We need an electric hot table for shops that bond big sputtering targets to their backing plates with indium. Today they push small hotplates together, and the joint comes out patchy. Backing plates go up to 3800 x 1100 mm, and plate, target and weights come to 900 kg. Some jobs are only a metre long, and the crane may set the load down right at an edge, so nothing may tip. Indium melts at 157 °C. They hold at 200 °C and now and then go to 250. With a copper backing plate on, I want the whole plate within 10 °C at 200, and the face within half a millimetre of flat across its width while the joint freezes. Empty, it should reach 200 °C in 40 minutes.

Surplus indium runs off on every side and it's expensive. They want it back clean, so it mustn't touch copper, zinc or paint, or get into the electrics. Keep people at least 120 mm from the hot edge. Getting into the electrics must cut the heat. A dead heater has to be changed without craning the top off.

The site gives 3 x 380 V with neutral and earth, 50 Hz, 125 A a phase at most. The floor space is 5 x 1.8 m with a 1.5 m walkway all round. The working face can't be higher than 950 mm, and the empty table has to stay under 2 tonnes. We'd make about 20 a year. It's a middle-priced machine: not bare-bones, but no money for show. We have an ordinary fabrication and machine shop with painting and a wiring bench, and the usual outside firms for castings, mouldings, extrusions, forgings, ceramics, heat treatment and catalogue parts.

# The design

**What the load and the heat ask for**

I design for 1000 kg and 300 °C, a margin over the 900 kg and 250 °C asked. The face is 4000 x 1200, so the largest backing plate has 100 to spare at each end and 50 at each side. Three things then govern: even heat, 4 m of metal that grows, and a heavy load near an edge.

**One plate, heated from inside**

The platen is a single 6061 plate, 50 thick, with a rim 20 thick. It weighs about 580 kg. In steel it would weigh 1.7 t, and with about 1 t for the rest of the table that breaks the 2 t limit.

Heaters clamped underneath would be cheaper, but at full power the face takes 72 kW over 4.8 m², or 15 kW/m². An air gap of 0.1 mm then costs 15,000 x 0.0001 / 0.04 = 38 K, and gaps are never equal. So thirty 16 mm rod elements lie in 16.2 bores across the plate, 130 apart, with 25 of aluminium over them. The coils are wound 1.4 times as close over 200 at each end, because the long edges lose heat.

Each element is held by one flange and one M6 screw at the rear, and draws out that way. The bores go right through, so a stuck element can be driven out.

**Power and zones**

Warming the plate by 180 K takes 580 x 0.9 x 180 = 94 MJ, or 22 minutes at 72 kW before losses. The heaters draw 72,000 / (1.732 x 380) = 109 A.

There are five zones of 14.4 kW, each drawing 22 A, so 32 A switchgear serves. Three zones would draw 36 A each and need the next size. Each zone has its own controller. A separate limiter holds back any zone that is 25 K over the coldest, because this is one piece of metal: 69,000 x 23.6e-6 x 25 = 41 MPa if fully restrained. I don't count on the T6 temper, which fades with long hours at heat.

**Letting the plate grow**

From cold to 300 °C the plate grows 7 mm a metre. Fixed at one end, it would creep 28 at the other. Fixed in the middle, it creeps 14 each way, and every slot and drip edge can be half as generous.

The fixed point is a hollow stainless dowel, 42 outside and 30 inside, so that it leads little heat down. A load all at one end unbalances the friction by about 0.3 x 9.8 = 2.9 kN; I allow 4 kN. At a lever of 72 that gives 288 N m on 5,380 mm³, or 54 MPa.

**Twenty jacks that can't be tipped**

The plate rests on M16 jacks with steatite caps, in two rows 400 from the centreline. A 1000 kg load at the very edge tips with 9.81 x 0.2 = 2.0 kN m. The plate's weight and ten sprung studs of 210 N hold it down with (5.7 + 2.1) x 0.4 = 3.1 kN m. With the rows at 300 the figures would be 2.9 against 2.3, and the plate would lift.

If all 1000 kg stood on a metre of edge, four jacks of one row would carry most of it: 12.3 / 4 + 0.4 = 3.5 kN each, taken as 4. At a corner that would load the last jack harder, but a metre-long job weighs only about a quarter as much.

**Where the indium goes**

A drip lip under the rim drops the indium on a sloping stainless band. The band ends in an upstand inside a groove behind the lip, to keep indium from running inward. At the corners the bands only butt, and molten indium could run through the mitre, so polyimide tape covers each corner from under the lip down over the corner piece. From the band it falls into a stainless trough, 175 wide and 100 deep, which runs all round and also keeps people off the hot edge. Inside corners of 6 let the frozen metal lift out. Eight sliding gates under the long sides let crumbs be swept into a pot. The crumbs can brush the 22 mm hole in the gate guides, so these are of bare stainless steel; in painted steel they would foul the indium.

**Frame, insulation and control box**

The frame is welded mostly from 100 x 50 tube, with a 4 wall, or 6 in the top rails and bearers. A bed with two bearers under each zone lies inside the top rails. Eight M24 feet carry (1600 + 1000) x 9.81 / 8 = 3.2 kN each on average.

Two layers of 25 fibre board lie under the plate. At 300 °C they pass about 0.1 x 4.4 x 250 / 0.05 = 2.2 kW. The element leads drop behind the rear edge board, run under the upper layer and go down into closed terminal boxes, away from heat and indium.

A separate control cabinet would put five power cables across the walkway. Instead a box of 2000 x 386 x 350 slides in under the platen. It is built and wired on the bench, and two fans blow room air through it.

**Making twenty a year**

Twenty a year pays for few tools: only the pressed steatite caps and beads and the extruded heat sinks need a die. The frame is sawn tube; covers, doors, pans, band and trough are laser-cut and folded; bushes and feet are turned.

The plate is gun-drilled from its rear edge, roughed, stress-relieved so that it stays flat when hot, and then finished on a portal mill. An ordinary shop may not have these machines, so who does this work has to be settled with the buyer. Every hole is cut from below or behind, which leaves the face unbroken. The elements need no rolling machine: their refractory ceramic is poured round the coil in the sheath.

Controllers, meters, switchgear, relays, fans, latches, hinges, thermocouples, glands and fasteners are catalogue parts.

**Order of assembly**

1. Weld the bed, clamp the top rails round it, and set this deck on the posts. Paint with the gate guides masked, then fit the feet.
2. Fit pans, jacks and insulation.
3. Lower the platen in slings. Its studs enter their slots first and lead it on to the dowel.
4. Fit sensors, springs and terminal boxes from below.
5. Slide in the control box and connect it, hang the side doors, and fit gates and trough.
6. Slide in the elements from the rear, then fit bands, tape and covers.

**Check against the brief**

- Backing plate 3800 x 1100: met, on 4000 x 1200.
- 900 kg at an edge without tipping: met, 2.0 against 3.1 kN m at 1000 kg for the plate on its jacks, and 9.81 x 0.025 = 0.25 against 15.7 x 0.575 = 9.0 for the table on its feet.
- 200 °C, at times 250: designed for 300; to be tested.
- Within 10 °C under copper: to be tested. I estimate 194 to 201 °C, with the corners coldest. A bare face would spread about 11.
- Flat within 0.5 mm: to be tested. I expect 0.08 of heat bow while holding; the bow while the joint freezes has yet to be worked out. With the full load along one edge it is missed, as that edge sinks about 0.6. The largest backing plate can't lie like that: at 1100 wide it is at most 50 off centre. The front jacks then carry 1000 x (0.5 + 50 / 800) = 563 kg instead of 1000 x (0.5 + 600 / 800) = 1250 kg, and the edge sinks about 0.6 x 563 / 1250 = 0.27. For narrower heavy jobs this stays open: either the buyer agrees to centre them, or the rails and bearers under the jacks must be made stiffer.
- 40 minutes to 200 °C: to be tested; 22 before losses, about 28 expected.
- Clean indium: to be tested for the molten metal. Its way is all aluminium, stainless steel and polyimide, with tape over the band's seams and corner mitres. Met for swept crumbs, which meet only stainless steel in the trough, the gates and the holes of their guides.
- Indium kept out of the electrics: to be tested at the band's seams and corner mitres, which only tape closes; elsewhere lip, upstand and closed boxes keep it out.
- 120 mm from the hot edge: met for anyone standing against the trough, 161 at the ends at 300 °C and about 145 from the band with its corner pieces. A hand can still reach over, and only the front band has hot-surface labels, so the rear and end bands must get them too; I have to ask the buyer whether gloves will do or a guard is needed.
- Heat cut on access: met at the control box's doors, either of which drops all five contactors. Missed at that box's back, the terminal boxes and the elements' rear ends, which are closed by screws without a switch, so the main breaker must be off before any cover or the rear band comes off. The control box's back, each terminal box lid and each half of the rear band must get a switch in series with the door switches; where they sit and how their wires run has to be worked out, and how hot those at the band will run has to be measured. The busbars stay live behind a clear shield until the main breaker is off.
- Heater change with the top in place: met. It needs 0.9 m behind the trough, of the 1.6 there, and half of the rear band comes off first; its tape is renewed afterwards. A stuck element has to be driven out from the front, with the band there off and a hole cut through the edge board.
- 125 A: met, 111 A on the worst phase.
- 5 x 1.8 m: met, 4350 x 1556 with the doors shut. Open doors swing about 0.7 m into the walkway and leave 0.8 of its 1.5; whether that is enough during service is a question for the buyer.
- Face under 950: met, 858 with the feet fully out and the jacks up.
- Under 2 t: met by estimate, 1600 kg; to be weighed.
- Middle price: not costed; the parts and work must be priced before release. The plate's deep drilling and milling is the item to watch.

The model below doesn't have the switches at the control box's back, the terminal boxes and the rear band yet. They hold up its release, because without them someone could touch live metal.

design.py (build123d, millimetres) builds the pieces and their assembly, and ends with product, the parts list, where each made piece names the folder of its shop programs. Its other words: bodies: what moves as one, the first standing still; joins: how the copies of a body hold; joints: a tree, each at 0 in the pose drawn; stops: copies that meet at the end of a range; loops: pins that close a linkage; followers: pushed along until they touch; order: each copy with the way it comes from, and how far; show: about six seconds of the product at work; carries: the load of its use; yearly: how many are made in a year; spec: the ratings, loads, sizes and flows of such a product; drives: what moves each axis; tools: tool points with their payload; harnesses: wires and cables with their ends, holds and runs, cut to length; tolerances: datums, sizes and fits that matter, by piece. Part 1 of 6:

FILE: design.py
"""Five-zone hot table for bonding large sputtering targets with indium: face 4000 x 1200, 72 kW, 300 C."""
import math
from collections import namedtuple

from build123d import *


# ---- Frame
LENGTH, WIDTH = 4000, 1200
FRONT = -WIDTH / 2
TUBE_H, TUBE_W = 100, 50
TUBE_WALL, TAPPED_WALL, TUBE_ROUNDING = 4, 6, 1.5  # top rails and bearers have the thick wall; the corners' radius in walls
TUBE_R = TUBE_ROUNDING * TUBE_WALL
FRAME_Z, SILL_Z, HEAD_Z = 110, 210, 600
BAY_H, BAY_Z = HEAD_Z - SILL_Z, (HEAD_Z + SILL_Z) / 2
RAIL_X, RAIL_Y = (LENGTH - TUBE_W) / 2, (WIDTH - TUBE_W) / 2
INNER_L, INNER_W = LENGTH - 2 * TUBE_W, WIDTH - 2 * TUBE_W
CORNER_POST_X, DOOR_POST_X = (LENGTH - TUBE_H) / 2, 1060
REAR_POST_PITCH = CORNER_POST_X / 2
CAP_T, VENT_D = 3, 6  # each closed tube is vented for welding
PLUG_T, PLUG_THREAD = 12, 12  # four M12 hoist rings lift the bare frame; forks under the rails lift the whole table
WELD_PLAY = 0.2  # of a bush, dowel or cap in its seat
FLOOR_T, FLOOR_BEARER_X = 1.5, (600, 1300, (INNER_L - TUBE_W) / 2)
FRAME_EARTH_AT, FRAME_EARTH_HOLE = (FLOOR_BEARER_X[0], -140), 30  # the stud stands on a bearer, through the floor
FLOOR_GAP, FLOOR_HOLE, SUPPLY_HOLE, CORNER_R = 1, 8, 90, 3
FRAME_THREAD, COVER_THREAD, COVER_HOLE = 6, 5, 6.5
BED_TOP = 725
BEARER_L, BEARER_X = INNER_W - 2 * TUBE_W, 128  # two cross members under each zone
CENTRE_BEARER_L = 2 * BEARER_X - TUBE_W
BEARER_Z = BED_TOP - TUBE_W
STRIP_W, STRIP_T, STRIP_L, STRIP_HOLE, LANDING_T, RISER_T = 30, 4, 340, 18, 5, 8
SHEET, FOLD_R = 1.5, 3  # the long folds of band and box share one die
COVER_GAP, COVER_FLANGE, COVER_SCREW_PITCH = 2, 18, 280
COVER_PIN_D, COVER_PIN_L, COVER_PIN_Y, COVER_PIN_SLOT = 6, 16, 100, (12, 6.5)  # a cover hangs on two pins while its screws are out
GRIP, GRIP_DEPTH, GRIP_Y = (100, 32), 20, 135
VENT_SLOT, VENT_PITCH, VENT_COLUMNS, VENT_ROWS = (100, 6), (130, 24), 5, 8
INLET_SLOT, INLET_PITCH, INLET_ROWS = (120, 10), 15, 16  # room air for the control box, which leaves by the rear covers
REAR_BAY = REAR_POST_PITCH - TUBE_H
TRAY_L, TRAY_W, TRAY_H, TRAY_Y, TRAY_LIFT = 3880, 100, 16, 100, 8
TRAY_SCREW_X = [s * x for s in (-1, 1) for x in FLOOR_BEARER_X]
TRAY_SLOT, TRAY_SLOT_PITCH, TRAY_COLUMNS, TRAY_LANE = (30, 6), 100, 36, 30  # a cable lies between two rows of slots

# ---- Levelling feet
FOOT_PITCH = 2 * RAIL_X / 3
PAD_D, PAD_H, NECK_D, NECK_H = 96, 44, 42, 33
FOOT_THREAD, FOOT_LEAD, FOOT_THREAD_L, SPIGOT_D, SPIGOT_L = 24, 3, 88, 20, 24
PAD_R, PAD_CHAMFER = 6, 3
SPIGOT_PLAY, RELIEF_D, RELIEF_L, SPINDLE_CHAMFER, FLATS, FLATS_H = 0.1, 20, 6, 2, 36, 18
THRUST_WASHER, CIRCLIP, CIRCLIP_GROOVE = (20.2, 36, 1.5), (19, 26, 1.2), 1.3  # the spindle turns in its pad; groove to DIN 471
PAD_WEB, PAD_RECESS, PAD_FLOAT = 18, 36, 0.3
BUSH_D, BUSH_L, BUSH_COLLAR = 34, 30, 6
FOOT_UP, FOOT_DOWN = 5.5, 20

# ---- Platen
TOP_Z, PLATE_T, EDGE_T, PLATE_CHAMFER = 835, 50, 20, 1
PLATE_Z, EDGE_STEP = TOP_Z - PLATE_T, PLATE_T - EDGE_T
CORE_L, CORE_W = LENGTH - 110, WIDTH - 90
LIP_W, LABYRINTH_W, LABYRINTH_DEPTH, LABYRINTH_R = 4, 24, 10, 5  # drip lip, and the groove for the band's upstand
ZONES, ZONE_PITCH = 5, 780
ZONE_X = [(i - (ZONES - 1) / 2) * ZONE_PITCH for i in range(ZONES)]
SLING_X = [x + ZONE_PITCH / 2 for x in ZONE_X[:-1]]  # webbing slings lift the platen, in ways between the zones
SLING_W, SLING_DEPTH, SLING_NOTCH = 55, 4, (70, 32)
GROWTH = 0.007  # of the plate from cold to 300 C: 14 at each end
# Straight single-ended elements lie in bores across the plate. Each is fast at its flange only, and draws out to the rear
ZONE_ELEMENTS, ELEMENT_DEPTH, ELEMENT_BORE = 6, 33, 16.2
ELEMENT_PITCH, ELEMENT_Z = ZONE_PITCH / ZONE_ELEMENTS, TOP_Z - ELEMENT_DEPTH
SHEATH_D, SHEATH_WALL, SHEATH_IN, SHEATH_OUT = 16, 1, 1100, 6  # lengths from the flange's seat
FILL_D = SHEATH_D - 2 * SHEATH_WALL
NOSE_IN, NOSE_OUT, NOSE_TAPER = 5, 6, 3
FLANGE_W, FLANGE_T, FLANGE_SCREW_X, FLANGE_SCREW_L = 22, 2, 22, 16
COIL_D, COIL_PITCH, COLD_END, PIN_D, PIN_OUT = 4, 6.5, 25, 2.5, 3  # each element comes with its leads, whose braid reaches over the pins into the bead
COIL_END_L, COIL_END_DENSITY = 200, 1.4  # each end of the heated length is wound closer than its middle, for the heat that the plate's edges lose
BEAD_IN, BEAD_OUT, BEAD_PLAY, BEAD_CHAMFER = 6, 6, 0.2, 0.5
# Blind threads as (size, depth of the thread, depth of the core hole)
PLATE_THREAD, HOLD_THREAD, SENSOR_THREAD = (6, 14, 18), (10, 20, 25), (8, 14, 18)
JACK_Y, JACK_L, JACK_BUSH_D = 400, 130, 28  # so far out that the rated load on the plate's edge can't tip it
JACK_CAP_D, JACK_CAP_T, JACK_CAP_SKIRT, JACK_CAP_BORE = 36, 12, 8, 16.4
JACK_THREAD, JACK_THREAD_L, JACK_CLEARANCE, JACK_COLLAR_D, JACK_COLLAR_T, JACK_BUSH_OUT = 16, 28, 17.5, 34, 15, 2
JACK_BUSH_TOP = TUBE_W + JACK_COLLAR_T
JACK_THREAD_Z = JACK_BUSH_TOP - JACK_THREAD_L  # the thread holds the screw close under its cap, which the growing plate drags to and fro
HOLD_Y, HOLD_L, STUD_IN, SLEEVE_D, SLEEVE_WALL, SLEEVE_L = 200, 180, 17, 14, 1.5, 130  # the sleeve sets the spring's length
SPRING_D, SPRING_WIRE, SPRING_COILS, SPRING_FREE = 22, 3, 4, 36
BEARER_SLOT, GROWTH_SLOT, NUT_SLOT = (36, 18), (46, 20), (54, 32)  # room for the plate's growth
DOWEL_BODY, DOWEL_BORE, DOWEL_L = 42, 30, 135  # hollow, so that it leads little heat into the bed
DOWEL_D, DOWEL_NOSE, DOWEL_PLAY, DOWEL_TAPER, DOWEL_SEAT, DOWEL_MOUTH = 40, 30, 0.1, 3, 30, 3
SENSORS, SENSOR_WELL, SENSOR_DEPTH = [(-30, 80), (30, 80)], 5, 28  # control and limit
PAN_T, PAN_H, PAN_SCREW_Y = 2, 25, 450
PAN_HOLE, PAN_DOWEL_HOLE, PAN_JACK_HOLE = 8, 58, 46
PAN_TOP = BED_TOP + PAN_T
BOARD_T, BOARD_SETBACK, EDGE_BOARD_H = 25, 13, 85
BOARD_PLAY, HEAD_RELIEF, NOTCH_R = 2, 16, 8
BOARD_FRONT, FRONT_BOARD_L = FRONT + BOARD_SETBACK + BOARD_T, LENGTH / 2 - BOARD_SETBACK
REAR_BOARD_T, HEAD_NOTCH, REAR_SLING_NOTCH = 20, 60, 150  # the elements' leads lie behind this board, on the pan
LEAD_WAY_W, LEAD_WAY_L = 70, 130  # under the upper board, from the rear edge to the grommet

# ---- Terminal boxes: one under each pan, between the bearers and out of the heat
TERMINAL_BOX_L, TERMINAL_BOX_W, TERMINAL_BOX_H, TERMINAL_BOX_Y, TERMINAL_GLAND_X = 150, 220, 50, 376, -45
LID_FOOT, LID_FLANGE, LID_PLAY, ROOF_SCREWS = 16, 10, 0.5, [(-8, 290), (55, 460)]
LID_SCREW_X = TERMINAL_BOX_L / 2 + LID_FOOT / 2
BLOCK_Y, BLOCK_L, BLOCK_H, BLOCK_FOOT_L, BLOCK_SCREW_PITCH = 373, 94, 24, 122, 110
GROMMET_Y, GROMMET_HOLE, GROMMET_BORE, GROMMET_D, GROMMET_LIP = 458, 32, 25, 38, 2
EARTH_POST_AT, EARTH_POST_L, EARTH_POST_D, POST_LUG_Z = (35, 298), 110, HOLD_THREAD[0], 706

# ---- Edge band and indium trough: sections are (outward from the frame's face, height)
BAND_OUT, BAND_LOW, BAND_HIGH = 25, 25, 78
BAND_TUCK, BAND_ROOT, BAND_TOP = 8, 85, 97  # an upstand behind the plate's drip lip; the jacks have 3 of room each way
BAND = [(SHEET, 0), (SHEET, BAND_LOW), (BAND_OUT, BAND_LOW), (BAND_OUT, BAND_HIGH), (-BAND_TUCK, BAND_ROOT), (-BAND_TUCK, BAND_TOP)]
BAND_SLOPE = math.degrees(math.atan2(BAND_ROOT - BAND_HIGH, BAND_OUT + BAND_TUCK))
BAND_SCREW_X, BAND_SCREW_Y, BAND_SCREW_H = (50, 1000, 1950), (-550, 0, 550), 12  # end screws
CLEAT_L, CLEAT_H, CLEAT_MID, CLEAT_SCREW_OUT, CLEAT_HOLE = 52, 25, 63.5, 3, 6
TAPE_W, FILM = 55, 0.25
CORNER_TAPE_IN, CORNER_TAPE_BACK, CORNER_TAPE_LAP = 5, 19, 7  # in under the drip lip, back along each band, and down over the cleat
HOT_LABEL_X, HOT_LABEL, HOT_LABEL_EDGE = (1055, 1940), (60, 22), 3  # clear of the corner tape
SEAM, RIM_D = 1, 4  # the trough's rim is wired
BAND_HOLE, TROUGH_SLOT = 6.5, (16, 8)  # wide for their screws, so that the stainless can grow
TROUGH_SEAM = 2.5
PACKER_T, PACKER_H, PACKER_END = 3, 36, 30  # each half slides on with this much room a side, and is packed out to suit
TROUGH_Z, TROUGH_FLOOR, TROUGH_OUT, TROUGH_RISE, TROUGH_H = 618, 75, 175, 50, 100
TROUGH_WALL, TROUGH_R = 80, 6  # round corners let the frozen indium lift out
TROUGH = [(0, TROUGH_WALL), (0, 0), (TROUGH_FLOOR, 0), (TROUGH_OUT, TROUGH_RISE), (TROUGH_OUT, TROUGH_H)]
TROUGH_SCREW_X, TROUGH_SCREW_Y, TROUGH_SCREW_H = (70, 670, 1270, 1870), (-450, 0, 450), 62
RIM_AT, RIM_SHORT = (TROUGH_OUT - SHEET - RIM_D / 2, TROUGH_H - RIM_D / 2), 6
SIDE_RIM_L, END_RIM_L = LENGTH / 2 + TROUGH_OUT - 2 * RIM_SHORT, WIDTH + 2 * (TROUGH_OUT - RIM_SHORT)
DRIP_W, DRIP_L, DRIP_START = 20, 150, 8
CAP_SLOPE = math.degrees(math.atan2(TROUGH_H - TROUGH_WALL, TROUGH_OUT))
GATE_X, GUIDE_W, GUIDE_T = (135, 1935), 70, 12
GATE_W, GATE_T, GATE_TRAVEL = 56, 3, 32
DRAIN_D, DRAIN_AT, GATE_PORT = 18, (-15, 57), 20  # far enough out for a pot to hang clear of doors and buttons
GATE_HEEL, GATE_SLOT_W, WING_THREAD, WING_L = 4, 4.6, 8, 12
GATE_TAB_W, GATE_TAB_H, GATE_NOSE, WING_AT = 26, 20, 84, (10, 42)
GATE_PIN, GATE_PIN_D, GUIDE_SLOT, GUIDE_HOLE = (21, 62), 4, (GATE_W + 0.6, GATE_T + 0.3), GATE_PORT + 2
GATE_PIN_L, GATE_PIN_SUNK, GATE_PIN_PRESS = 10, 0.5, 0.04

# ---- Doors
GAP, HINGE_D, HINGE_L, HINGE_PIN_D = 3.5, 8, 50, 4
HINGE_Y = FRONT - HINGE_D / 2
DOOR_OPEN = 105
BAY_X0, BAY_X1 = DOOR_POST_X + TUBE_H / 2, CORNER_POST_X - TUBE_H / 2
SIDE_DOOR_W, SIDE_DOOR_H, SIDE_DOOR_X = BAY_X1 - BAY_X0 - 2 * GAP, BAY_H - 2 * GAP, (BAY_X0 + BAY_X1) / 2
DOOR_DEPTH = 20
KEEPER_BACK = DOOR_DEPTH + STRIP_T
SIDE_HINGE_PITCH, CONTROL_HINGE_PITCH = 214, 164
SIDE_LATCH_X, SIDE_LATCH_Z, CONTROL_LATCH_X, CONTROL_LATCH_Z = 1174, 434, 54, 448
SIDE_LATCH = dict(w=28, l=82, r=2, button=46, handle=64)
CONTROL_LATCH = dict(w=24, l=120, r=11.5, button=78, handle=92)
LATCH_HEAD, LATCH_T, LATCH_PIVOT, LATCH_POP, LATCH_PLAY = 14, 3, 6.3, 30, 0.4
CAM_L, CAM_W, CAM_T, CAM_RAMP, CAM_DRAW = 50, 20, 4, 7, 3
STAY_POST_H, STAY_POST_D, STAY_POST_THREAD, STAY_T, STAY_W, STAY_PLAY = 55, 16, (6, 11, 15), 3, 18, 0.5
STAY_PIN_D, STAY_PIN_L, STAY_SCREW_L, STAY_HEAD_D, STAY_HEAD_H = 8, 4, 9, 13, 3.1  # shoulder screw DIN 923 M6 x 4
# The stay's pins from the hinge, as (along the door, inward). 100 N on an open door's edge pulls 580 N in the stay
STAY_DOOR, STAY_FRAME = (200, 25), (440, KEEPER_BACK + SHEET + (HINGE_D + STAY_POST_D + WELD_PLAY) / 2)
LUG_T, LUG_W, LUG_NOSE, LUG_END, LUG_RELIEF, LUG_CLEAR = 6, 30, 10, 14, 8, 3

# ---- Control box
BOX_L, BOX_H, BORDER = 2000, 386, 30
BOX_DEPTH, BACK_T, BACK_FLANGE, SEAL_LIP, SEAL_W, SEAL_T, SEAL_WALL = 348, 2, 20, 15, 12, 6.5, 1.2
BOX_Z, BOX_BACK = SILL_Z + BOX_H / 2, FRONT + BOX_DEPTH
MOUTH_L, MOUTH_H = BOX_L - 2 * BORDER, BOX_H - 2 * BORDER
BOX_WALL = [(0, BORDER), (0, 0), (BOX_DEPTH, 0), (BOX_DEPTH, BACK_FLANGE)]
REBATE = [(KEEPER_BACK, BORDER + SEAL_LIP), (KEEPER_BACK, BORDER), (SHEET, BORDER)]
DOOR_W, DOOR_H = (MOUTH_L - 3 * GAP) / 2, MOUTH_H - 2 * GAP
DOOR_X = (DOOR_W + GAP) / 2
MULLION_W, MULLION_L, MEETING_L, MEETING = 50, MOUTH_H - 6, 270, [(0, 16), (0, 0), (22, 0)]
BOX_SCREWS = [(x, y) for x in (-650, 650) for y in (-480, -360)]
BACK_SCREWS, BACK_SCREW_PITCH, BACK_SCREW_EDGE, BACK_PILOT, BACK_HOLE = 5, 450, 12, 3.2, 5
HATCH, HATCH_Y, HATCH_LAP, HATCH_SCREW_PITCH = (330, 110), -430, 24, 240  # hand holes in the roof, under the front jacks
FAN, FAN_T, FAN_HOLES, FAN_HUB, FAN_BLADE, FAN_Y = 150, 50, 135, 62, 42, -390  # 160 m3/h through the filter
GRILLE_D, GRILLE_SLOTS, GRILLE_PITCH, GRILLE_SLOT_W = 144, 15, 9, 6
GUARD_WIRE, FILTER, FILTER_BASE, FILTER_MAT, FILTER_H = 1.6, FAN + 6, 2, 5, 8.5
HOOD_L, HOOD_W, HOOD_H, HOOD_FOOT, HOOD_SCREW_PITCH, HOOD_SLOT = 150, 260, 285, 28, 180, (12, 7)  # leads from the floor's slots to the filter
INLET_X, HOOD_X, HOOD_SCREW_OUT = -(BOX_L + HOOD_L) / 2, -BOX_L / 2 - HOOD_L, 15
SUPPLY_AT, GLAND_Z, SENSOR_ENTRY = (900, -380), 252, (-930, 500)
SUPPLY_THREAD, SENSOR_GLAND, POWER_GLAND, EARTH_GLAND, GLAND_PITCH, GLAND_PLAY = 50, 40, 25, 20, 1.5, 0.5  # cable entries to IEC 60423
BOSS_D, BOSS_T, SUPPLY_CABLE_D = 65, 10, 33
SWITCH_X, SWITCH_Y, SWITCH_H, SWITCH_TRAVEL, SWITCH_SCREW_PITCH = 140, -565, 64, 6, 22
BRACKET_W, BRACKET_FOOT, BRACKET_H, PLUNGER_HOLE = 40, 30, 78, 10
INSTRUMENT_Z, BUTTON_Z = 457, 315
CONTROLLER_PITCH, CONTROLLER_CUT = 185, (45, 92)  # IEC 61554 cut-out for 48 x 96
BUTTON_PITCH, BUTTON_HOLE, BUTTON_TRAVEL, LEGEND_T = 55, 22.3, 3, 1.5  # IEC 60947-5-1 hole
STOP_HEAD_D, STOP_HEAD_T, STOP_HEAD_Z, STOP_NECK_D = 30, 8, 22, 16  # the master stop
METERS, METER, METER_PITCH, METER_CUT = 4, 82, 150, 76
METER_PIVOT, KEYPAD, KEYPAD_Y = (24, -24), (43, 31), -29.5
WARNING_AT, WARNING_SIDE = (121, 255), 122
NAMEPLATE_AT, NAMEPLATE, NAMEPLATE_RIVETS, NAMEPLATE_T, RIVET_HOLE = (866, 306), (160, 100), (148, 88), 0.5, 3.1
DOOR_DUCT, DOOR_DUCT_Z, DUCT_TAPE = (800, 30, 50, BUTTON_PITCH / 2), 380, (25, 1)  # length, width, height, pitch of the slots
DOOR_STUD_AT, BOX_STUD_AT, STUD_L = (771, 470), (840, -330), 16  # earth studs
SIDE_STUD_X, JAMB_STUD_Y = 1820, -566

# ---- Mounting plate, places as (x, height above the floor)
PANEL_L, PANEL_H, PANEL_T, PANEL_Z, STANDOFF_L, STANDOFF_D, GEAR_THREAD = 1920, 300, 4, 424, 14, 8.7, 4
PANEL_FACE = BOX_BACK + BACK_T - STANDOFF_L - PANEL_T
GROUP_X, ROW_Z = [-555 + 255 * i for i in range(ZONES)], 388  # one group of switchgear for each zone
BREAKER_X, CONTACTOR_X, EARTH_LUG_X, PANEL_SCREW_X, SINK_X, POLE = -99, -42, -8, -6, 64, 18  # from the middle of a group
PANEL_SCREWS = [*((x, z) for x in (-945, 945) for z in (296, 564)), *((x + PANEL_SCREW_X, z) for x in GROUP_X[::2] for z in (356, 564))]
LIMITER_X, CHANNEL_POLES, FUSE_X, CONTROL_BREAKER_X, NEUTRAL_X = -756, 4, 624, 662, 696
TERMINAL_STRIP_X, WAYS, WAY_PITCH = (-895, 795), 15, 6  # one strip for each control door
DIN_L, DIN_W, DIN_BACK, DIN_H, DIN_SCREW_PITCH = 125, 35, 27, 7.5, 100  # IEC 60715 rail TH 35-7.5
DIN_X = [*(x - SINK_X for x in GROUP_X), LIMITER_X, CONTROL_BREAKER_X, *TERMINAL_STRIP_X]
SINK_Z, SINK_L, SINK_W, SINK_H, SINK_BASE, FIN_T, FINS = 380, 130, 104, 82, 8, 2.4, 6  # 80 W at 35 K over the air
SINK_LIFT = 70  # on pillars, so that the fan breathes in front of the duct and blows out in front of the shield
SINK_FOOT, SINK_FOOT_W, SINK_HOLES, SINK_FAN_THREAD = 4, 124, (56, 114), (4, 12, 15)
SINK_FAN, SINK_FAN_T, SINK_FAN_HOLES, SINK_FAN_HUB, SINK_FAN_BLADE = 80, 25, 71.5, 36, 20
RELAY_HOLES, RELAY_POLES_X, RELAY_INPUT_X, RELAY_ENTRY = (92, 48), 8, -30, 20
POWER_GLAND_X = SINK_X + RELAY_POLES_X
BAR_W, BAR_T, BAR_H, BAR_PITCH, BAR_MID, BAR_START = 20, 5, 25, 35, 510, -685
BAR_Z = [BAR_MID + BAR_PITCH * i for i in (1, 0, -1)]
INSULATOR_X, CT_X, CT_SCREW_PITCH = (-560, -50, 460), (560, 520, 560), 42
MAIN_X, MAIN_L, MAIN_W, MAIN_H, MAIN_TERMINALS, MAIN_HOLES = 762, 165, 105, 68, 144, (126, 35)
BAR_BOLT_X, BAR_LAP, LUG_THREAD = MAIN_X - MAIN_TERMINALS / 2, 11, 5
SHIELD_X, SHIELD_L, SHIELD_W, SHIELD_T, SHIELD_HOLE, SPACER_L = -10, 1370, 126, 2, 6, 55
SHIELD_DEPTH, SHIELD_SLOT = 55, (10, 48)  # its returns reach to 2 from the plate; the wires' slots keep a 12 mm finger out
SPACERS = [(-600 + 565 * i, BAR_MID + s * 52) for i in range(3) for s in (-1, 1)]
DUCT, DUCT_AT, DUCT_WALL, DUCT_FINGER, DUCT_SCREW_PITCH = (1530, 40, 60, 17), (-53, 298), 1.5, 7, 360
EARTH_BAR_X, EARTH_BAR_Z, EARTH_BAR_L, EARTH_BAR_T, EARTH_BAR_LIFT = 180, 331, 1560, 6, 10  # runs under all five groups
EARTH_BAR_SCREWS, EARTH_BAR_PITCH, EARTH_LUG_THREAD = 5, 385, 6
EARTH_WAY_X = {**{f"zone {i + 1}": x + EARTH_LUG_X for i, x in enumerate(GROUP_X)}, "doors": 644, "box": 883, "frame": 905, "supply": 927}
EARTH_GLAND_X, EARTH_WIRE_D = EARTH_WAY_X["frame"], 7.3  # the frame's earth wire leaves under the bar

# ---- Seats on the bought units, for their screws and leads
RELAY_BASE, GEAR_FOOT, DIN_T, STUD_FLANGE, ENTRY_DEPTH = 3, 4, 1, 2, 5
SENSOR_TAIL, SENSOR_SCREW_L, SWITCH_DEPTH, MAIN_PIVOT, GLAND_STUB, GLAND_NUT_T = 102, 12, 42, MAIN_H - 12, 10, 6

# ---- Ways of the wiring
POWER_CABLE_D, SENSOR_LEAD_D, SENSOR_BUNDLE_D, SWITCH_CABLE_D = 13.4, 4.6, 17.5, 5.6
RISER_X, RISER_L, RISER_TIE_Z, CABLE_TURN_Y, CABLE_TURN_Z = 10 - BEARER_X, 380, (330, 540), 175, 590  # each zone's cable climbs a riser and bends over to its box
RISERS = [(zone + RISER_X, TRAY_Y + (i % 2 - 0.5) * TRAY_LANE) for i, zone in enumerate(ZONE_X)]
TIE_BAR_L, TIE_BAR_Y = 2 * (ZONE_X[-1] + BEARER_X) + TUBE_W, -80  # carries the sensor leads under the bed
TIE_MOUNT_H, DOOR_TIE_X, SIGNAL_Z, LOOP_TIE_Y, SIGNAL_TIE_Y = 6.5, 900, 535, -470, -450  # both sides of the hinges
DRIVE_DROP_Y, DRIVE_WAY_Y = -280, PANEL_FACE - SINK_LIFT - SINK_H - RELAY_ENTRY  # down the left wall and along the floor
METER_WAY_Y, SWITCH_WAY_Y, SWITCH_TIE_X = -435, -465, (0, 250, 480, 710)  # on the floor of the box

# ---- Rows of terminals on the bought units: x is the row's middle, y the face that the wires enter, z their level
Terminals = namedtuple("Terminals", "poles pitch bore y z x", defaults=[0])
CONTROLLER_TERMINALS, METER_TERMINALS, BUTTON_TERMINALS = Terminals(4, 9, 4, 30, -78), Terminals(2, 16, 5, 7, -51), Terminals(4, 6, 3.5, 20, -15)
BREAKER_TERMINALS, FUSE_TERMINALS, LIMITER_TERMINALS = Terminals(3, POLE, 8, 41, 34), Terminals(2, POLE, 7, 39, 30), Terminals(CHANNEL_POLES * ZONES, 6, 3.5, 42, 44)
CONTACTOR_TERMINALS, COIL_TERMINALS, SPARE_COIL_TERMINALS = Terminals(3, 16, 8, 42, 70), Terminals(4, 8, 4, 42, 44, -8), Terminals(2, 8, 4, 42, 44, 16)
RELAY_TERMINALS, RELAY_INPUT = Terminals(3, 20, 8, 37, RELAY_ENTRY, RELAY_POLES_X), Terminals(2, 7, 4, 37, RELAY_ENTRY, RELAY_INPUT_X)
STRIP_TERMINALS, NEUTRAL_TERMINAL, CT_TERMINALS = Terminals(WAYS, WAY_PITCH, 4, 29, 30), Terminals(1, POLE, 8, 29, 30), Terminals(2, 10, 5, 15, 42)
FEED_TERMINALS, LEAD_TERMINALS = Terminals(3, 30, 8, 17, 12), Terminals(2 * ZONE_ELEMENTS, 7.5, 5, 17, 12)

# ---- Fasteners: thread -> sizes
PITCH = {4: 0.7, 5: 0.8, 6: 1, 8: 1.25, 10: 1.5, 12: 1.75, 16: 2, 24: 3}
CLEARANCE = {4: 4.5, 6: 7, 8: 9, 10: 11}
DRILL_POINT, LEAD_IN = 0.3, 1  # a 118 degree point, in diameters; the chamfer on turned ends
PAN_HEAD = {4: (8, 3.1), 4.2: (8, 3.5), 5: (9.5, 3.7), 6: (12, 4.6)}
HEX_HEAD = {8: (13, 5.3), 16: (24, 10)}
NUT = {4: (7, 3.2), 6: (10, 5.2), 10: (16, 8.4), 16: (24, 14.8), 24: (36, 21.5)}
WASHER = {6: (6.4, 12, 1.6)}
CLINCH = {4: (5.4, 7.9, 2), 5: (6.4, 8.7, 2), 6: (8.7, 11, 4)}
WIDE_WASHER, SPRING_WASHER, LOCK_WASHER, COVER_WASHER = (10.5, 30, 2.5), (8.4, 18, 2), (4.3, 8, 0.5), (5.3, 10, 0.6)
SLIDE_WASHER, FLANGE_WASHER, POST_WASHER, LUG_WASHER = (15, 44, 3), (14, 1.5), (10.5, 23, 2.5), (10.5, 16, 1.5)
FRICTION_WASHER, WAVE_WASHER = (8.4, 16, 0.3), (8.4, 16, 0.5)
GLAND = {20: (24, 26), 25: (30, 32), 40: (46, 42), 50: (60, 52)}

UP = (Align.CENTER, Align.CENTER, Align.MIN)
CUT = Mode.SUBTRACT
SIDES = (-1, 1)


# ======== Features
def slab(w, h, z0, z1, at=((0, 0),), r=0, mode=Mode.ADD):
    """Rectangular pads or pockets between two levels."""
    with BuildSketch(Plane.XY.offset(z0)) as outline:
        with Locations(*at):
            RectangleRounded(w, h, r) if r else Rectangle(w, h)
    extrude(outline.sketch, z1 - z0, mode=mode)


def disc(d, z0, z1, at=((0, 0),), plane=Plane.XY, mode=Mode.ADD):
    """Round bosses between two levels of a plane."""
    with BuildSketch(plane.offset(z0)) as outline:
        with Locations(*at):
            Circle(d / 2)
    extrude(outline.sketch, z1 - z0, mode=mode)


def holes(d, z0, z1, at=((0, 0),), plane=Plane.XY):
    disc(d, z0, z1, at, plane, CUT)


def tap_drill(d):
    return math.ceil(round(10 * (d - PITCH[d]), 2)) / 10


def blind_threads(thread, level, way, at=((0, 0),), plane=Plane.XY):
    """Tapped blind holes from a level of the plane; way is 1 along its normal, -1 against it."""
    d, tapped, drilled = thread
    holes(d, level, level + way * tapped, at, plane)
    holes(tap_drill(d), level, level + way * drilled, at, plane)


def slots(length, width, z0, z1, at, plane=Plane.XY, turn=0):
    with BuildSketch(plane.offset(z0)) as outline:
        with Locations(*at):
            SlotOverall(length, width, rotation=turn)
    extrude(outline.sketch, z1 - z0, mode=CUT)


def hexagon(flats, z0, z1, mode=Mode.ADD):
    with BuildSketch(Plane.XY.offset(z0)) as outline:
        RegularPolygon(flats / 2, 6, major_radius=False)
    extrude(outline.sketch, z1 - z0, mode=mode)


def grid(dx, dy, nx, ny, x=0, y=0):
    return [(x + (i - (nx - 1) / 2) * dx, y + (j - (ny - 1) / 2) * dy) for i in range(nx) for j in range(ny)]


def nearest_slot(x, middle, pitch):
    return middle + round((x - middle) / pitch) * pitch


def wire_entries(row, way):
    """The mouths of a row of terminals in a unit's lower (-1) or upper (1) face."""
    holes(row.bore, -way * row.y, -way * (row.y - ENTRY_DEPTH), grid(row.pitch, 0, row.poles, 1, row.x, row.z), Plane.XZ)


def rim(part, level):
    """The outer edges of the piece's lowest (0) or highest (-1) face."""
    return part.faces().sort_by(Axis.Z)[level].outer_wire().edges()


def tube(length, height, wall=TUBE_WALL, width=TUBE_W):
    """Hollow section along X, standing on z = 0."""
    with BuildSketch(Plane.YZ) as section:
        with Locations((0, height / 2)):
            RectangleRounded(width, height, TUBE_ROUNDING * wall)
            RectangleRounded(width - 2 * wall, height - 2 * wall, (TUBE_ROUNDING - 1) * wall, mode=CUT)
    extrude(section.sketch, length / 2, both=True)


def legs_of(path, t, r):
    """The flat legs of a folded section as (start, end, normal, degrees of the bend that follows).
    path is one face of the sheet in (y, z); the metal lies to its left; r is the inside radius."""
    points = [Vector(0, *p) for p in path]
    ways = [(b - a).normalized() for a, b in zip(points, points[1:])]
    turns = [0, *(math.atan2(u.cross(v).X, u.dot(v)) for u, v in zip(ways, ways[1:])), 0]
    setback = [(r + t if a > 0 else r) * math.tan(abs(a) / 2) for a in turns]
    return [(points[i] + way * setback[i], points[i + 1] - way * setback[i + 1], Vector(0, -way.Z, way.Y), math.degrees(turns[i + 1]))
            for i, way in enumerate(ways)]


def leg_ends(span, mitres, point, normal, t):
    """Where a leg begins and ends along X at a point of its section; a mitred end runs out at 45 degrees with y."""
    out = min(point.Y, point.Y + normal.Y * t)
    return span[0] - mitres[0] * out, span[1] + mitres[1] * out


def folded(path, t, spans, mitres=(0, 0), r=None):
    """Sheet folded about lines along X. spans: (from, to) for all legs, or one for each."""
    r = r or t
    legs = legs_of(path, t, r)
    spans = spans if isinstance(spans, list) else [spans] * len(legs)
    along = lambda p, x: p + Vector(x, 0, 0)
    with BuildPart() as sheet:
        for i, (a, b, normal, turn) in enumerate(legs):
            (a0, a1), (b0, b1) = (leg_ends(spans[i], mitres, p, normal, t) for p in (a, b))
            if (b - a).length > 0.01:
                extrude(Face(Wire.make_polygon([along(a, a0), along(a, a1), along(b, b1), along(b, b0)])), t, dir=normal)
            if turn:
                c0, c1 = leg_ends(spans[i + 1], mitres, legs[i + 1][0], legs[i + 1][2], t)
                x0, x1, back = max(b0, c0), min(b1, c1), b + normal * t
                edge = Face(Wire.make_polygon([along(b, x0), along(b, x1), along(back, x1), along(back, x0)]))
                revolve(edge, Axis(b + normal * (r + t if turn > 0 else -r), (math.copysign(1, turn), 0, 0)), abs(turn))
    return sheet.part


def channel(width, depth):
    return [(-width / 2, depth), (-width / 2, 0), (width / 2, 0), (width / 2, depth)]


def tray(length, width, depth, t):
    """Sheet on z = 0 with four flanges folded up and relieved corners."""
    with BuildPart() as sheet:
        add(folded(channel(width, depth), t, (2 * t - length / 2, length / 2 - 2 * t)))
        add(folded(channel(length, depth), t, (2 * t - width / 2, width / 2 - 2 * t)), rotation=(0, 0, 90))
    return sheet.part


# ======== Frame
FOOT_SEATS = grid(FOOT_PITCH, 0, 4, 1)
TROUGH_FIXINGS, TROUGH_END_FIXINGS = ([(u, TROUGH_Z + TROUGH_SCREW_H - HEAD_Z) for u in along]
                                      for along in ([s * x for s in SIDES for x in TROUGH_SCREW_X], TROUGH_SCREW_Y))
JACK_SEATS, PAN_FIXINGS = grid(2 * JACK_Y, 0, 2, 1), grid(2 * PAN_SCREW_Y, 0, 2, 1)
HOOD_FIXINGS, PIN_SEATS = grid(0, HOOD_SCREW_PITCH, 1, 2, HOOD_X - HOOD_SCREW_OUT, FAN_Y), grid(0, 2 * COVER_PIN_Y, 1, 2)


def make_bottom_rail():
    with BuildPart() as p:
        tube(LENGTH, TUBE_H)
        holes(BUSH_D, 0, TUBE_WALL, FOOT_SEATS)
    return p.part


def make_top_rail():
    with BuildPart() as p:
        tube(LENGTH, TUBE_H, TAPPED_WALL)
        holes(FRAME_THREAD, 0, TUBE_W, TROUGH_FIXINGS, Plane.XZ)
    return p.part


def vented_tube(length):
    with BuildPart() as p:
        tube(length, TUBE_H)
        holes(VENT_D, 0, TUBE_WALL)
    return p.part


def make_bottom_end_rail():
    return vented_tube(INNER_W)


def make_top_end_rail():
    with BuildPart() as p:
        tube(INNER_W, TUBE_H, TAPPED_WALL)
        holes(FRAME_THREAD, 0, TUBE_W, TROUGH_END_FIXINGS, Plane.XZ)
    return p.part


def make_post():
    with BuildPart() as p:
        tube(BAY_H, TUBE_H)
        holes(VENT_D, -TUBE_W / 2, 0, [(0, TUBE_H / 2)], Plane.XZ)
    return p.part


def make_bed_rail():
    return vented_tube(INNER_L)


def make_bed_end():
    return vented_tube(BEARER_L)


def tube_stopper(t, wall):
    """A plate that fills the end of a rail."""
    slab(TUBE_H - 2 * wall - WELD_PLAY, TUBE_W - 2 * wall - WELD_PLAY, -t, 0, r=CORNER_R)


def make_tube_cap():
    with BuildPart() as p:
        tube_stopper(CAP_T, TUBE_WALL)
    return p.part


def make_lifting_plug():
    with BuildPart() as p:
        tube_stopper(PLUG_T, TAPPED_WALL)
        holes(PLUG_THREAD, -PLUG_T, 0)
    return p.part


def make_floor_bearer():
    with BuildPart() as p:
        tube(INNER_W, TUBE_W, TAPPED_WALL)
        holes(FRAME_THREAD, TUBE_W / 2, TUBE_W, [(TRAY_Y, 0)])
    return p.part


def make_zone_bearer():
    with BuildPart() as p:
        tube(BEARER_L, TUBE_W, TAPPED_WALL)
        holes(JACK_BUSH_D, 0, TUBE_W, JACK_SEATS)
        holes(FRAME_THREAD, TUBE_W / 2, TUBE_W, PAN_FIXINGS)
        slots(*BEARER_SLOT, 0, TUBE_W, [(HOLD_Y, 0)], turn=90)
    return p.part


def make_centre_bearer():  # a length of the top rails' tube, laid flat between the middle zone's two bearers
    with BuildPart() as p:
        tube(CENTRE_BEARER_L, TUBE_W, TAPPED_WALL, TUBE_H)
        holes(DOWEL_BODY + WELD_PLAY, 0, TUBE_W)
        holes(VENT_D, 0, TAPPED_WALL, [(CENTRE_BEARER_L / 4, 0)])
    return p.part


def make_centre_dowel():
    with BuildPart() as p:
        disc(DOWEL_BODY, 0, DOWEL_L - DOWEL_NOSE)
        disc(DOWEL_D - DOWEL_PLAY, DOWEL_L - DOWEL_NOSE, DOWEL_L)
        chamfer(rim(p, -1), DOWEL_TAPER)
        holes(DOWEL_BORE, 0, DOWEL_L)
    return p.part


def make_jack_bush():
    with BuildPart() as p:
        disc(JACK_BUSH_D - WELD_PLAY, -JACK_BUSH_OUT, TUBE_W)
        disc(JACK_COLLAR_D, TUBE_W, JACK_BUSH_TOP)
        chamfer(rim(p, 0), LEAD_IN)
        holes(JACK_THREAD, JACK_THREAD_Z, JACK_BUSH_TOP)
        holes(JACK_CLEARANCE, -JACK_BUSH_OUT, JACK_THREAD_Z)
        with Locations((0, 0, JACK_THREAD_Z)):  # the drill's point leads the screw into the thread
            Cone(JACK_CLEARANCE / 2, 0, DRILL_POINT * JACK_CLEARANCE, align=(Align.CENTER, Align.CENTER, Align.MIN), mode=CUT)
    return p.part


def make_cabinet_floor():
    with BuildPart() as p:
        slab(INNER_L - 2 * FLOOR_GAP, INNER_W - 2 * FLOOR_GAP, 0, FLOOR_T, r=CORNER_R)
        holes(FLOOR_HOLE, 0, FLOOR_T, BOX_SCREWS + [(x, TRAY_Y) for x in TRAY_SCREW_X])
        holes(SUPPLY_HOLE, 0, FLOOR_T, [SUPPLY_AT])
        holes(FRAME_EARTH_HOLE, 0, FLOOR_T, [FRAME_EARTH_AT])
        slots(*INLET_SLOT, 0, FLOOR_T, grid(0, INLET_PITCH, 1, INLET_ROWS, INLET_X, FAN_Y))
        holes(CLINCH[6][0], 0, FLOOR_T, HOOD_FIXINGS)
    return p.part


def make_landing_strip():
    with BuildPart() as p:
        slab(STRIP_W, STRIP_L, -LANDING_T, 0, [(STRIP_HOLE - STRIP_W / 2, 0)])
        holes(COVER_THREAD, -LANDING_T, 0, grid(0, COVER_SCREW_PITCH, 1, 2))
        holes(COVER_PIN_D, -LANDING_T, 0, PIN_SEATS)  # the strip serves either hand; the upper seat takes the pin
    return p.part


def make_door_keeper():
    with BuildPart() as p:
        slab(STRIP_W, STRIP_L, -STRIP_T, 0)
    return p.part


def cover(bay, vented):
    with BuildPart() as p:
        add(folded(channel(BAY_H - 2 * COVER_GAP, COVER_FLANGE), SHEET, (COVER_GAP - bay / 2, bay / 2 - COVER_GAP)))
        holes(COVER_HOLE, 0, SHEET, grid(bay - 2 * STRIP_HOLE, COVER_SCREW_PITCH, 2, 2))
        slots(*COVER_PIN_SLOT, 0, SHEET, grid(bay - 2 * STRIP_HOLE, 0, 2, 1, y=COVER_PIN_Y))
        slab(*GRIP, 0, SHEET, [(0, GRIP_Y)], CORNER_R, CUT)
        if vented:
            slots(*VENT_SLOT, 0, SHEET, grid(*VENT_PITCH, VENT_COLUMNS, VENT_ROWS))
    return p.part


def make_rear_cover():
    return cover(REAR_BAY, vented=True)


def make_end_cover():
    return cover(INNER_W, vented=False)


def make_cover_grip():  # a pocket for the fingers, held in its cut-out by two barbs
    length, height = GRIP
    with BuildPart() as p:
        slab(length + 10, height + 10, -2, 0, r=5)
        slab(length - 0.4, height - 0.4, 0, GRIP_DEPTH, r=CORNER_R)
        with BuildSketch(Plane.YZ):
            Polygon((-height / 2 - 0.5, SHEET), (height / 2 + 0.5, SHEET), (height / 2 - 0.5, SHEET + 4), (0.5 - height / 2, SHEET + 4), align=None)
        extrude(amount=10, both=True)
        slab(length - 4, height - 4, -2, GRIP_DEPTH - 2, r=2, mode=CUT)
    return p.part


def make_cable_tray():
    with BuildPart() as p:
        add(folded(channel(TRAY_W, TRAY_H), SHEET, (-TRAY_L / 2, TRAY_L / 2)))
        slots(14, 7, 0, SHEET, [(x, 0) for x in TRAY_SCREW_X])
        slots(*TRAY_SLOT, 0, SHEET, grid(TRAY_SLOT_PITCH, TRAY_LANE, TRAY_COLUMNS, 3))
    return p.part


def make_cable_riser():
    with BuildPart() as p:
        slab(RISER_L, STRIP_W, 0, RISER_T, [(RISER_L / 2, 0)])
    return p.part


def make_tie_bar():
    with BuildPart() as p:
        slab(TIE_BAR_L, STRIP_W, -STRIP_T, 0)
    return p.part


def make_foot_bush():
    with BuildPart() as p:
        disc(NECK_D, -BUSH_COLLAR, 0)
        disc(BUSH_D - WELD_PLAY, 0, BUSH_L)
        chamfer(rim(p, -1), LEAD_IN)
        holes(FOOT_THREAD, -BUSH_COLLAR, BUSH_L)
    return p.part


def make_foot_pad():
    with BuildPart() as p:
        disc(PAD_D, 0, PAD_H)
        fillet(rim(p, -1), PAD_R)
        chamfer(rim(p, 0), PAD_CHAMFER)
        holes(SPIGOT_D, 0, PAD_H)
        holes(PAD_RECESS, 0, PAD_H - PAD_WEB)  # room for the circlip
    return p.part


def make_foot_spindle():
    groove, shoulder = -PAD_WEB - PAD_FLOAT, THRUST_WASHER[2]
    with BuildPart() as p:
        disc(SPIGOT_D - SPIGOT_PLAY, -SPIGOT_L, groove - CIRCLIP_GROOVE)
        disc(CIRCLIP[0], groove - CIRCLIP_GROOVE, groove)
        disc(SPIGOT_D - SPIGOT_PLAY, groove, shoulder)
        disc(NECK_D, shoulder, NECK_H)
        disc(RELIEF_D, NECK_H, NECK_H + RELIEF_L)
        disc(FOOT_THREAD, NECK_H + RELIEF_L, NECK_H + FOOT_THREAD_L)
        chamfer(rim(p, -1), SPINDLE_CHAMFER)
        chamfer(rim(p, 0), LEAD_IN)
        slab(NECK_D, NECK_D, 0, FLATS_H, grid(0, FLATS + NECK_D, 1, 2), mode=CUT)  # spanner flats
    return p.part


# ======== Platen
def each_zone(places):
    return [(zone + x, y) for zone in ZONE_X for x, y in places]


JACKS, EARTH_POSTS = grid(2 * BEARER_X, 2 * JACK_Y, 2, 2), [EARTH_POST_AT]
HOLD_SLOTS = [(s * BEARER_X, s * HOLD_Y) for s in SIDES]
HOLD_DOWNS = [tuple(round(v * (1 - GROWTH / 2)) for v in at) for at in each_zone(HOLD_SLOTS)]  # each stud passes the middle of its slot at half heat
JAM_NUT_Z = PLATE_Z - POST_WASHER[2]
SPRING_Z = JAM_NUT_Z - NUT[HOLD_THREAD[0]][1] - SLEEVE_L
SPRING_FITTED = round(BEARER_Z - SLIDE_WASHER[2] - SPRING_Z, 1)
PLATE_THREADS = [(HOLD_THREAD, HOLD_DOWNS + each_zone(EARTH_POSTS)), (SENSOR_THREAD, each_zone(SENSORS))]
# On the core's rear face, as (x, height over the underside); each flange points to the middle of its zone.
ELEMENTS = grid(ELEMENT_PITCH, 0, ZONE_ELEMENTS, 1, y=ELEMENT_Z - PLATE_Z)
ELEMENT_BORES, FLANGE_FIXINGS = each_zone(ELEMENTS), each_zone([(x - math.copysign(FLANGE_SCREW_X, x), z) for x, z in ELEMENTS])
BLOCK_SCREWS = grid(BLOCK_SCREW_PITCH, 0, 2, 1, y=BLOCK_Y)


def make_top_plate():  # one piece, heated from within and worked only from below and behind, so that the face is unbroken
    with BuildPart() as p:
        slab(LENGTH, WIDTH, EDGE_STEP, PLATE_T)
        chamfer(rim(p, -1), PLATE_CHAMFER)
        with BuildSketch(Plane.XY.offset(EDGE_STEP)):
            RectangleRounded(LENGTH - 2 * LIP_W, WIDTH - 2 * LIP_W, LABYRINTH_R)
            Rectangle(LENGTH - 2 * (LIP_W + LABYRINTH_W), WIDTH - 2 * (LIP_W + LABYRINTH_W), mode=CUT)
        extrude(amount=LABYRINTH_DEPTH, mode=CUT)
        slab(CORE_L, CORE_W, 0, EDGE_STEP)
        slab(SLING_W, CORE_W, 0, SLING_DEPTH, [(x, 0) for x in SLING_X], mode=CUT)
        holes(DOWEL_D, 0, DOWEL_SEAT)
        chamfer(p.edges().filter_by(GeomType.CIRCLE).sort_by(Axis.Z)[0], DOWEL_MOUTH)
        for thread, places in PLATE_THREADS:
            blind_threads(thread, 0, 1, places)
        holes(SENSOR_WELL, 0, SENSOR_DEPTH, each_zone(SENSORS))
        holes(ELEMENT_BORE, -CORE_W / 2, CORE_W / 2, ELEMENT_BORES, Plane.XZ)  # right through, so that a stuck element can be driven out
        blind_threads(PLATE_THREAD, -CORE_W / 2, 1, FLANGE_FIXINGS, Plane.XZ)
    return p.part


# The pieces of an element lie along z, with the flange's seat at z = 0 and the leads upward.
def make_element_sheath():
    with BuildPart() as p:
        disc(SHEATH_D, -SHEATH_IN, SHEATH_OUT)
        holes(FILL_D, -SHEATH_IN, SHEATH_OUT)
    return p.part


def make_element_nose():  # closes the sheath and leads it into the bore
    with BuildPart() as p:
        disc(FILL_D - WELD_PLAY, -NOSE_IN, NOSE_OUT)
        chamfer(rim(p, -1), NOSE_TAPER)
    return p.part

def make_element_flange():  # holds the element, and earths its sheath on the plate
    with BuildPart() as p:
        with BuildSketch():
            with Locations((FLANGE_SCREW_X / 2, 0)):
                SlotCenterToCenter(FLANGE_SCREW_X, FLANGE_W)
        extrude(amount=FLANGE_T)
        holes(SHEATH_D + WELD_PLAY, 0, FLANGE_T)
        holes(CLEARANCE[6], 0, FLANGE_T, [(FLANGE_SCREW_X, 0)])
    return p.part


def make_element_coil():
    r, turn = COIL_PITCH / 2, COLD_END - CORE_W + COIL_PITCH / 2
    with BuildPart() as p:
        with BuildLine(Plane.XZ) as path:
            Line((-r, -COLD_END), (-r, turn))
            ThreePointArc((-r, turn), (0, turn - r), (r, turn))
            Line((r, turn), (r, -COLD_END))
        with BuildSketch(Plane((-r, 0, -COLD_END))):
            Circle(COIL_D / 2)
        sweep(path=path.wire())
        disc(PIN_D, -COLD_END, SHEATH_OUT + BEAD_OUT + PIN_OUT, grid(COIL_PITCH, 0, 2, 1))
    return p.part


def make_element_fill():
    with BuildPart() as p:
        disc(FILL_D, NOSE_IN - SHEATH_IN, SHEATH_OUT - BEAD_IN)
        add(make_element_coil(), mode=CUT)
    return p.part


def make_end_bead():
    with BuildPart() as p:
        disc(FILL_D - BEAD_PLAY, -BEAD_IN, 0)
        disc(SHEATH_D, 0, BEAD_OUT)
        chamfer(rim(p, -1), BEAD_CHAMFER)
        holes(COIL_D, -BEAD_IN, BEAD_OUT, grid(COIL_PITCH, 0, 2, 1))
    return p.part


def make_flange_screw():
    washer, t = FLANGE_WASHER
    with BuildPart() as p:
        disc(washer, 0, t)
        with Locations((0, 0, t)):
            add(make_pan_screw(PLATE_THREAD[0], FLANGE_SCREW_L))
    return p.part


def make_terminal_box():  # its roof lies on z = 0, and it is open below
    half, depth, inner = TERMINAL_BOX_L / 2, TERMINAL_BOX_H, TERMINAL_BOX_W / 2 - 2 * SHEET
    hat = [(s * x, z) for s in SIDES for x, z in [(half + LID_FOOT, depth - SHEET), (half, depth - SHEET), (half, 0)][::-s]]
    in_roof = lambda places: [(x, y - TERMINAL_BOX_Y) for x, y in places]
    with BuildPart() as p:
        add(folded(channel(TERMINAL_BOX_W, depth), SHEET, (2 * SHEET - half, half - 2 * SHEET)))
        add(folded(hat, SHEET, (-inner, inner)), rotation=(0, 0, 90))
        mirror(about=Plane.XY, mode=Mode.REPLACE)
        holes(GROMMET_HOLE, -SHEET, 0, in_roof([(0, GROMMET_Y)]))
        holes(BACK_HOLE, -SHEET, 0, in_roof(ROOF_SCREWS + BLOCK_SCREWS))
        slots(*GROWTH_SLOT, -SHEET, 0, in_roof(EARTH_POSTS))
        holes(POWER_GLAND + GLAND_PLAY, inner, TERMINAL_BOX_W / 2, [(TERMINAL_GLAND_X, -depth / 2)], Plane.XZ)
        holes(BACK_PILOT, -depth, SHEET - depth, grid(2 * LID_SCREW_X, 0, 2, 1))
    return p.part


def make_terminal_block():  # each pole takes a core of the zone's cable on one side, and four leads on the other
    with BuildPart() as p:
        slab(BLOCK_FOOT_L, 2 * FEED_TERMINALS.y, 0, GEAR_FOOT, r=3)
        slab(BLOCK_L, 2 * FEED_TERMINALS.y, GEAR_FOOT, BLOCK_H, r=2)
        for row, way in ((FEED_TERMINALS, 1), (LEAD_TERMINALS, -1)):
            holes(row.bore, BLOCK_H - 4, BLOCK_H, grid(row.pitch, 0, row.poles, 1, y=way * (row.y - 8)))
            wire_entries(row, way)
        holes(BACK_HOLE, 0, GEAR_FOOT, grid(BLOCK_SCREW_PITCH, 0, 2, 1))
    return p.part


def make_lead_grommet():  # through the pan and the roof of the terminal box
    with BuildPart() as p:
        disc(GROMMET_D, -SHEET - GROMMET_LIP, -SHEET)
        disc(GROMMET_HOLE, -SHEET, PAN_T)
        disc(GROMMET_D, PAN_T, PAN_T + GROMMET_LIP)
        holes(GROMMET_BORE, -SHEET - GROMMET_LIP, PAN_T + GROMMET_LIP)
    return p.part


def make_terminal_lid():
    half = TERMINAL_BOX_L / 2 + LID_FOOT
    with BuildPart() as p:
        add(folded(channel(TERMINAL_BOX_W + 2 * (2 * SHEET + LID_PLAY), LID_FLANGE), SHEET, (-half, half)))
        holes(BACK_HOLE, 0, SHEET, grid(2 * LID_SCREW_X, 0, 2, 1))
    return p.part


def make_jack_cap():
    with BuildPart() as p:
        disc(JACK_CAP_D, -JACK_CAP_SKIRT, JACK_CAP_T)
        chamfer(rim(p, -1), LEAD_IN)
        holes(JACK_CAP_BORE, -JACK_CAP_SKIRT, 0)
    return p.part


def make_hold_down_sleeve():  # clamped between the stud's two nuts
    with BuildPart() as p:
        disc(SLEEVE_D, 0, SLEEVE_L)
        holes(SLEEVE_D - 2 * SLEEVE_WALL, 0, SLEEVE_L)
    return p.part


def make_hold_down_spring():
    with BuildPart() as p:
        disc(SPRING_D, 0, SPRING_FITTED)
        holes(SPRING_D - 2 * SPRING_WIRE, 0, SPRING_FITTED)
    return p.part


def zone_pan(side):
    """One zone's length of the pan under the insulation; at an end of the table, side -1 or 1, it has a third flange."""
    end = LENGTH / 2 - ZONE_X[-1]
    span = tuple(s * (end - 2 * PAN_T if s == side else (ZONE_PITCH - SEAM) / 2) for s in SIDES)
    band_x = [side * (BAND_SCREW_X[-1] - ZONE_X[-1])] if side else [s * (x - zone) for s in SIDES for x, zone in zip(BAND_SCREW_X, ZONE_X[2:-1])]
    with BuildPart() as p:
        add(folded(channel(WIDTH, PAN_H), PAN_T, span))
        if side:
            add(folded([(0, 0), (end, 0), (end, PAN_H)], PAN_T, (2 * PAN_T - WIDTH / 2, WIDTH / 2 - 2 * PAN_T)), rotation=(0, 0, -90 * side))
            holes(CLINCH[5][0], 0, side * end, [(y, BAND_SCREW_H) for y in BAND_SCREW_Y], Plane.YZ)
        else:
            holes(PAN_DOWEL_HOLE, 0, PAN_T)
        holes(PAN_JACK_HOLE, 0, PAN_T, JACKS)
        holes(PAN_HOLE, 0, PAN_T, grid(2 * BEARER_X, 2 * PAN_SCREW_Y, 2, 2))
        slots(*GROWTH_SLOT, 0, PAN_T, HOLD_SLOTS + SENSORS + EARTH_POSTS)
        holes(GROMMET_HOLE, 0, PAN_T, [(0, GROMMET_Y)])
        holes(BACK_PILOT, 0, PAN_T, ROOF_SCREWS + BLOCK_SCREWS)
        holes(CLINCH[5][0], -WIDTH / 2, WIDTH / 2, [(x, BAND_SCREW_H) for x in band_x], Plane.XZ)
    return p.part


def make_middle_pan():
    return zone_pan(0)


def make_left_pan():
    return zone_pan(-1)


def make_right_pan():
    return zone_pan(1)


def zone_board(stud_slot):
    """One zone's layer of insulation, pierced for jacks, dowel, sensors, hold-down studs and earth post."""
    slab(ZONE_PITCH, -2 * BOARD_FRONT, 0, BOARD_T)
    holes(JACK_CAP_D + BOARD_PLAY, 0, BOARD_T, JACKS)
    holes(DOWEL_BODY + BOARD_PLAY, 0, BOARD_T)
    slots(*GROWTH_SLOT, 0, BOARD_T, SENSORS)
    slots(*stud_slot, 0, BOARD_T, HOLD_SLOTS + EARTH_POSTS)
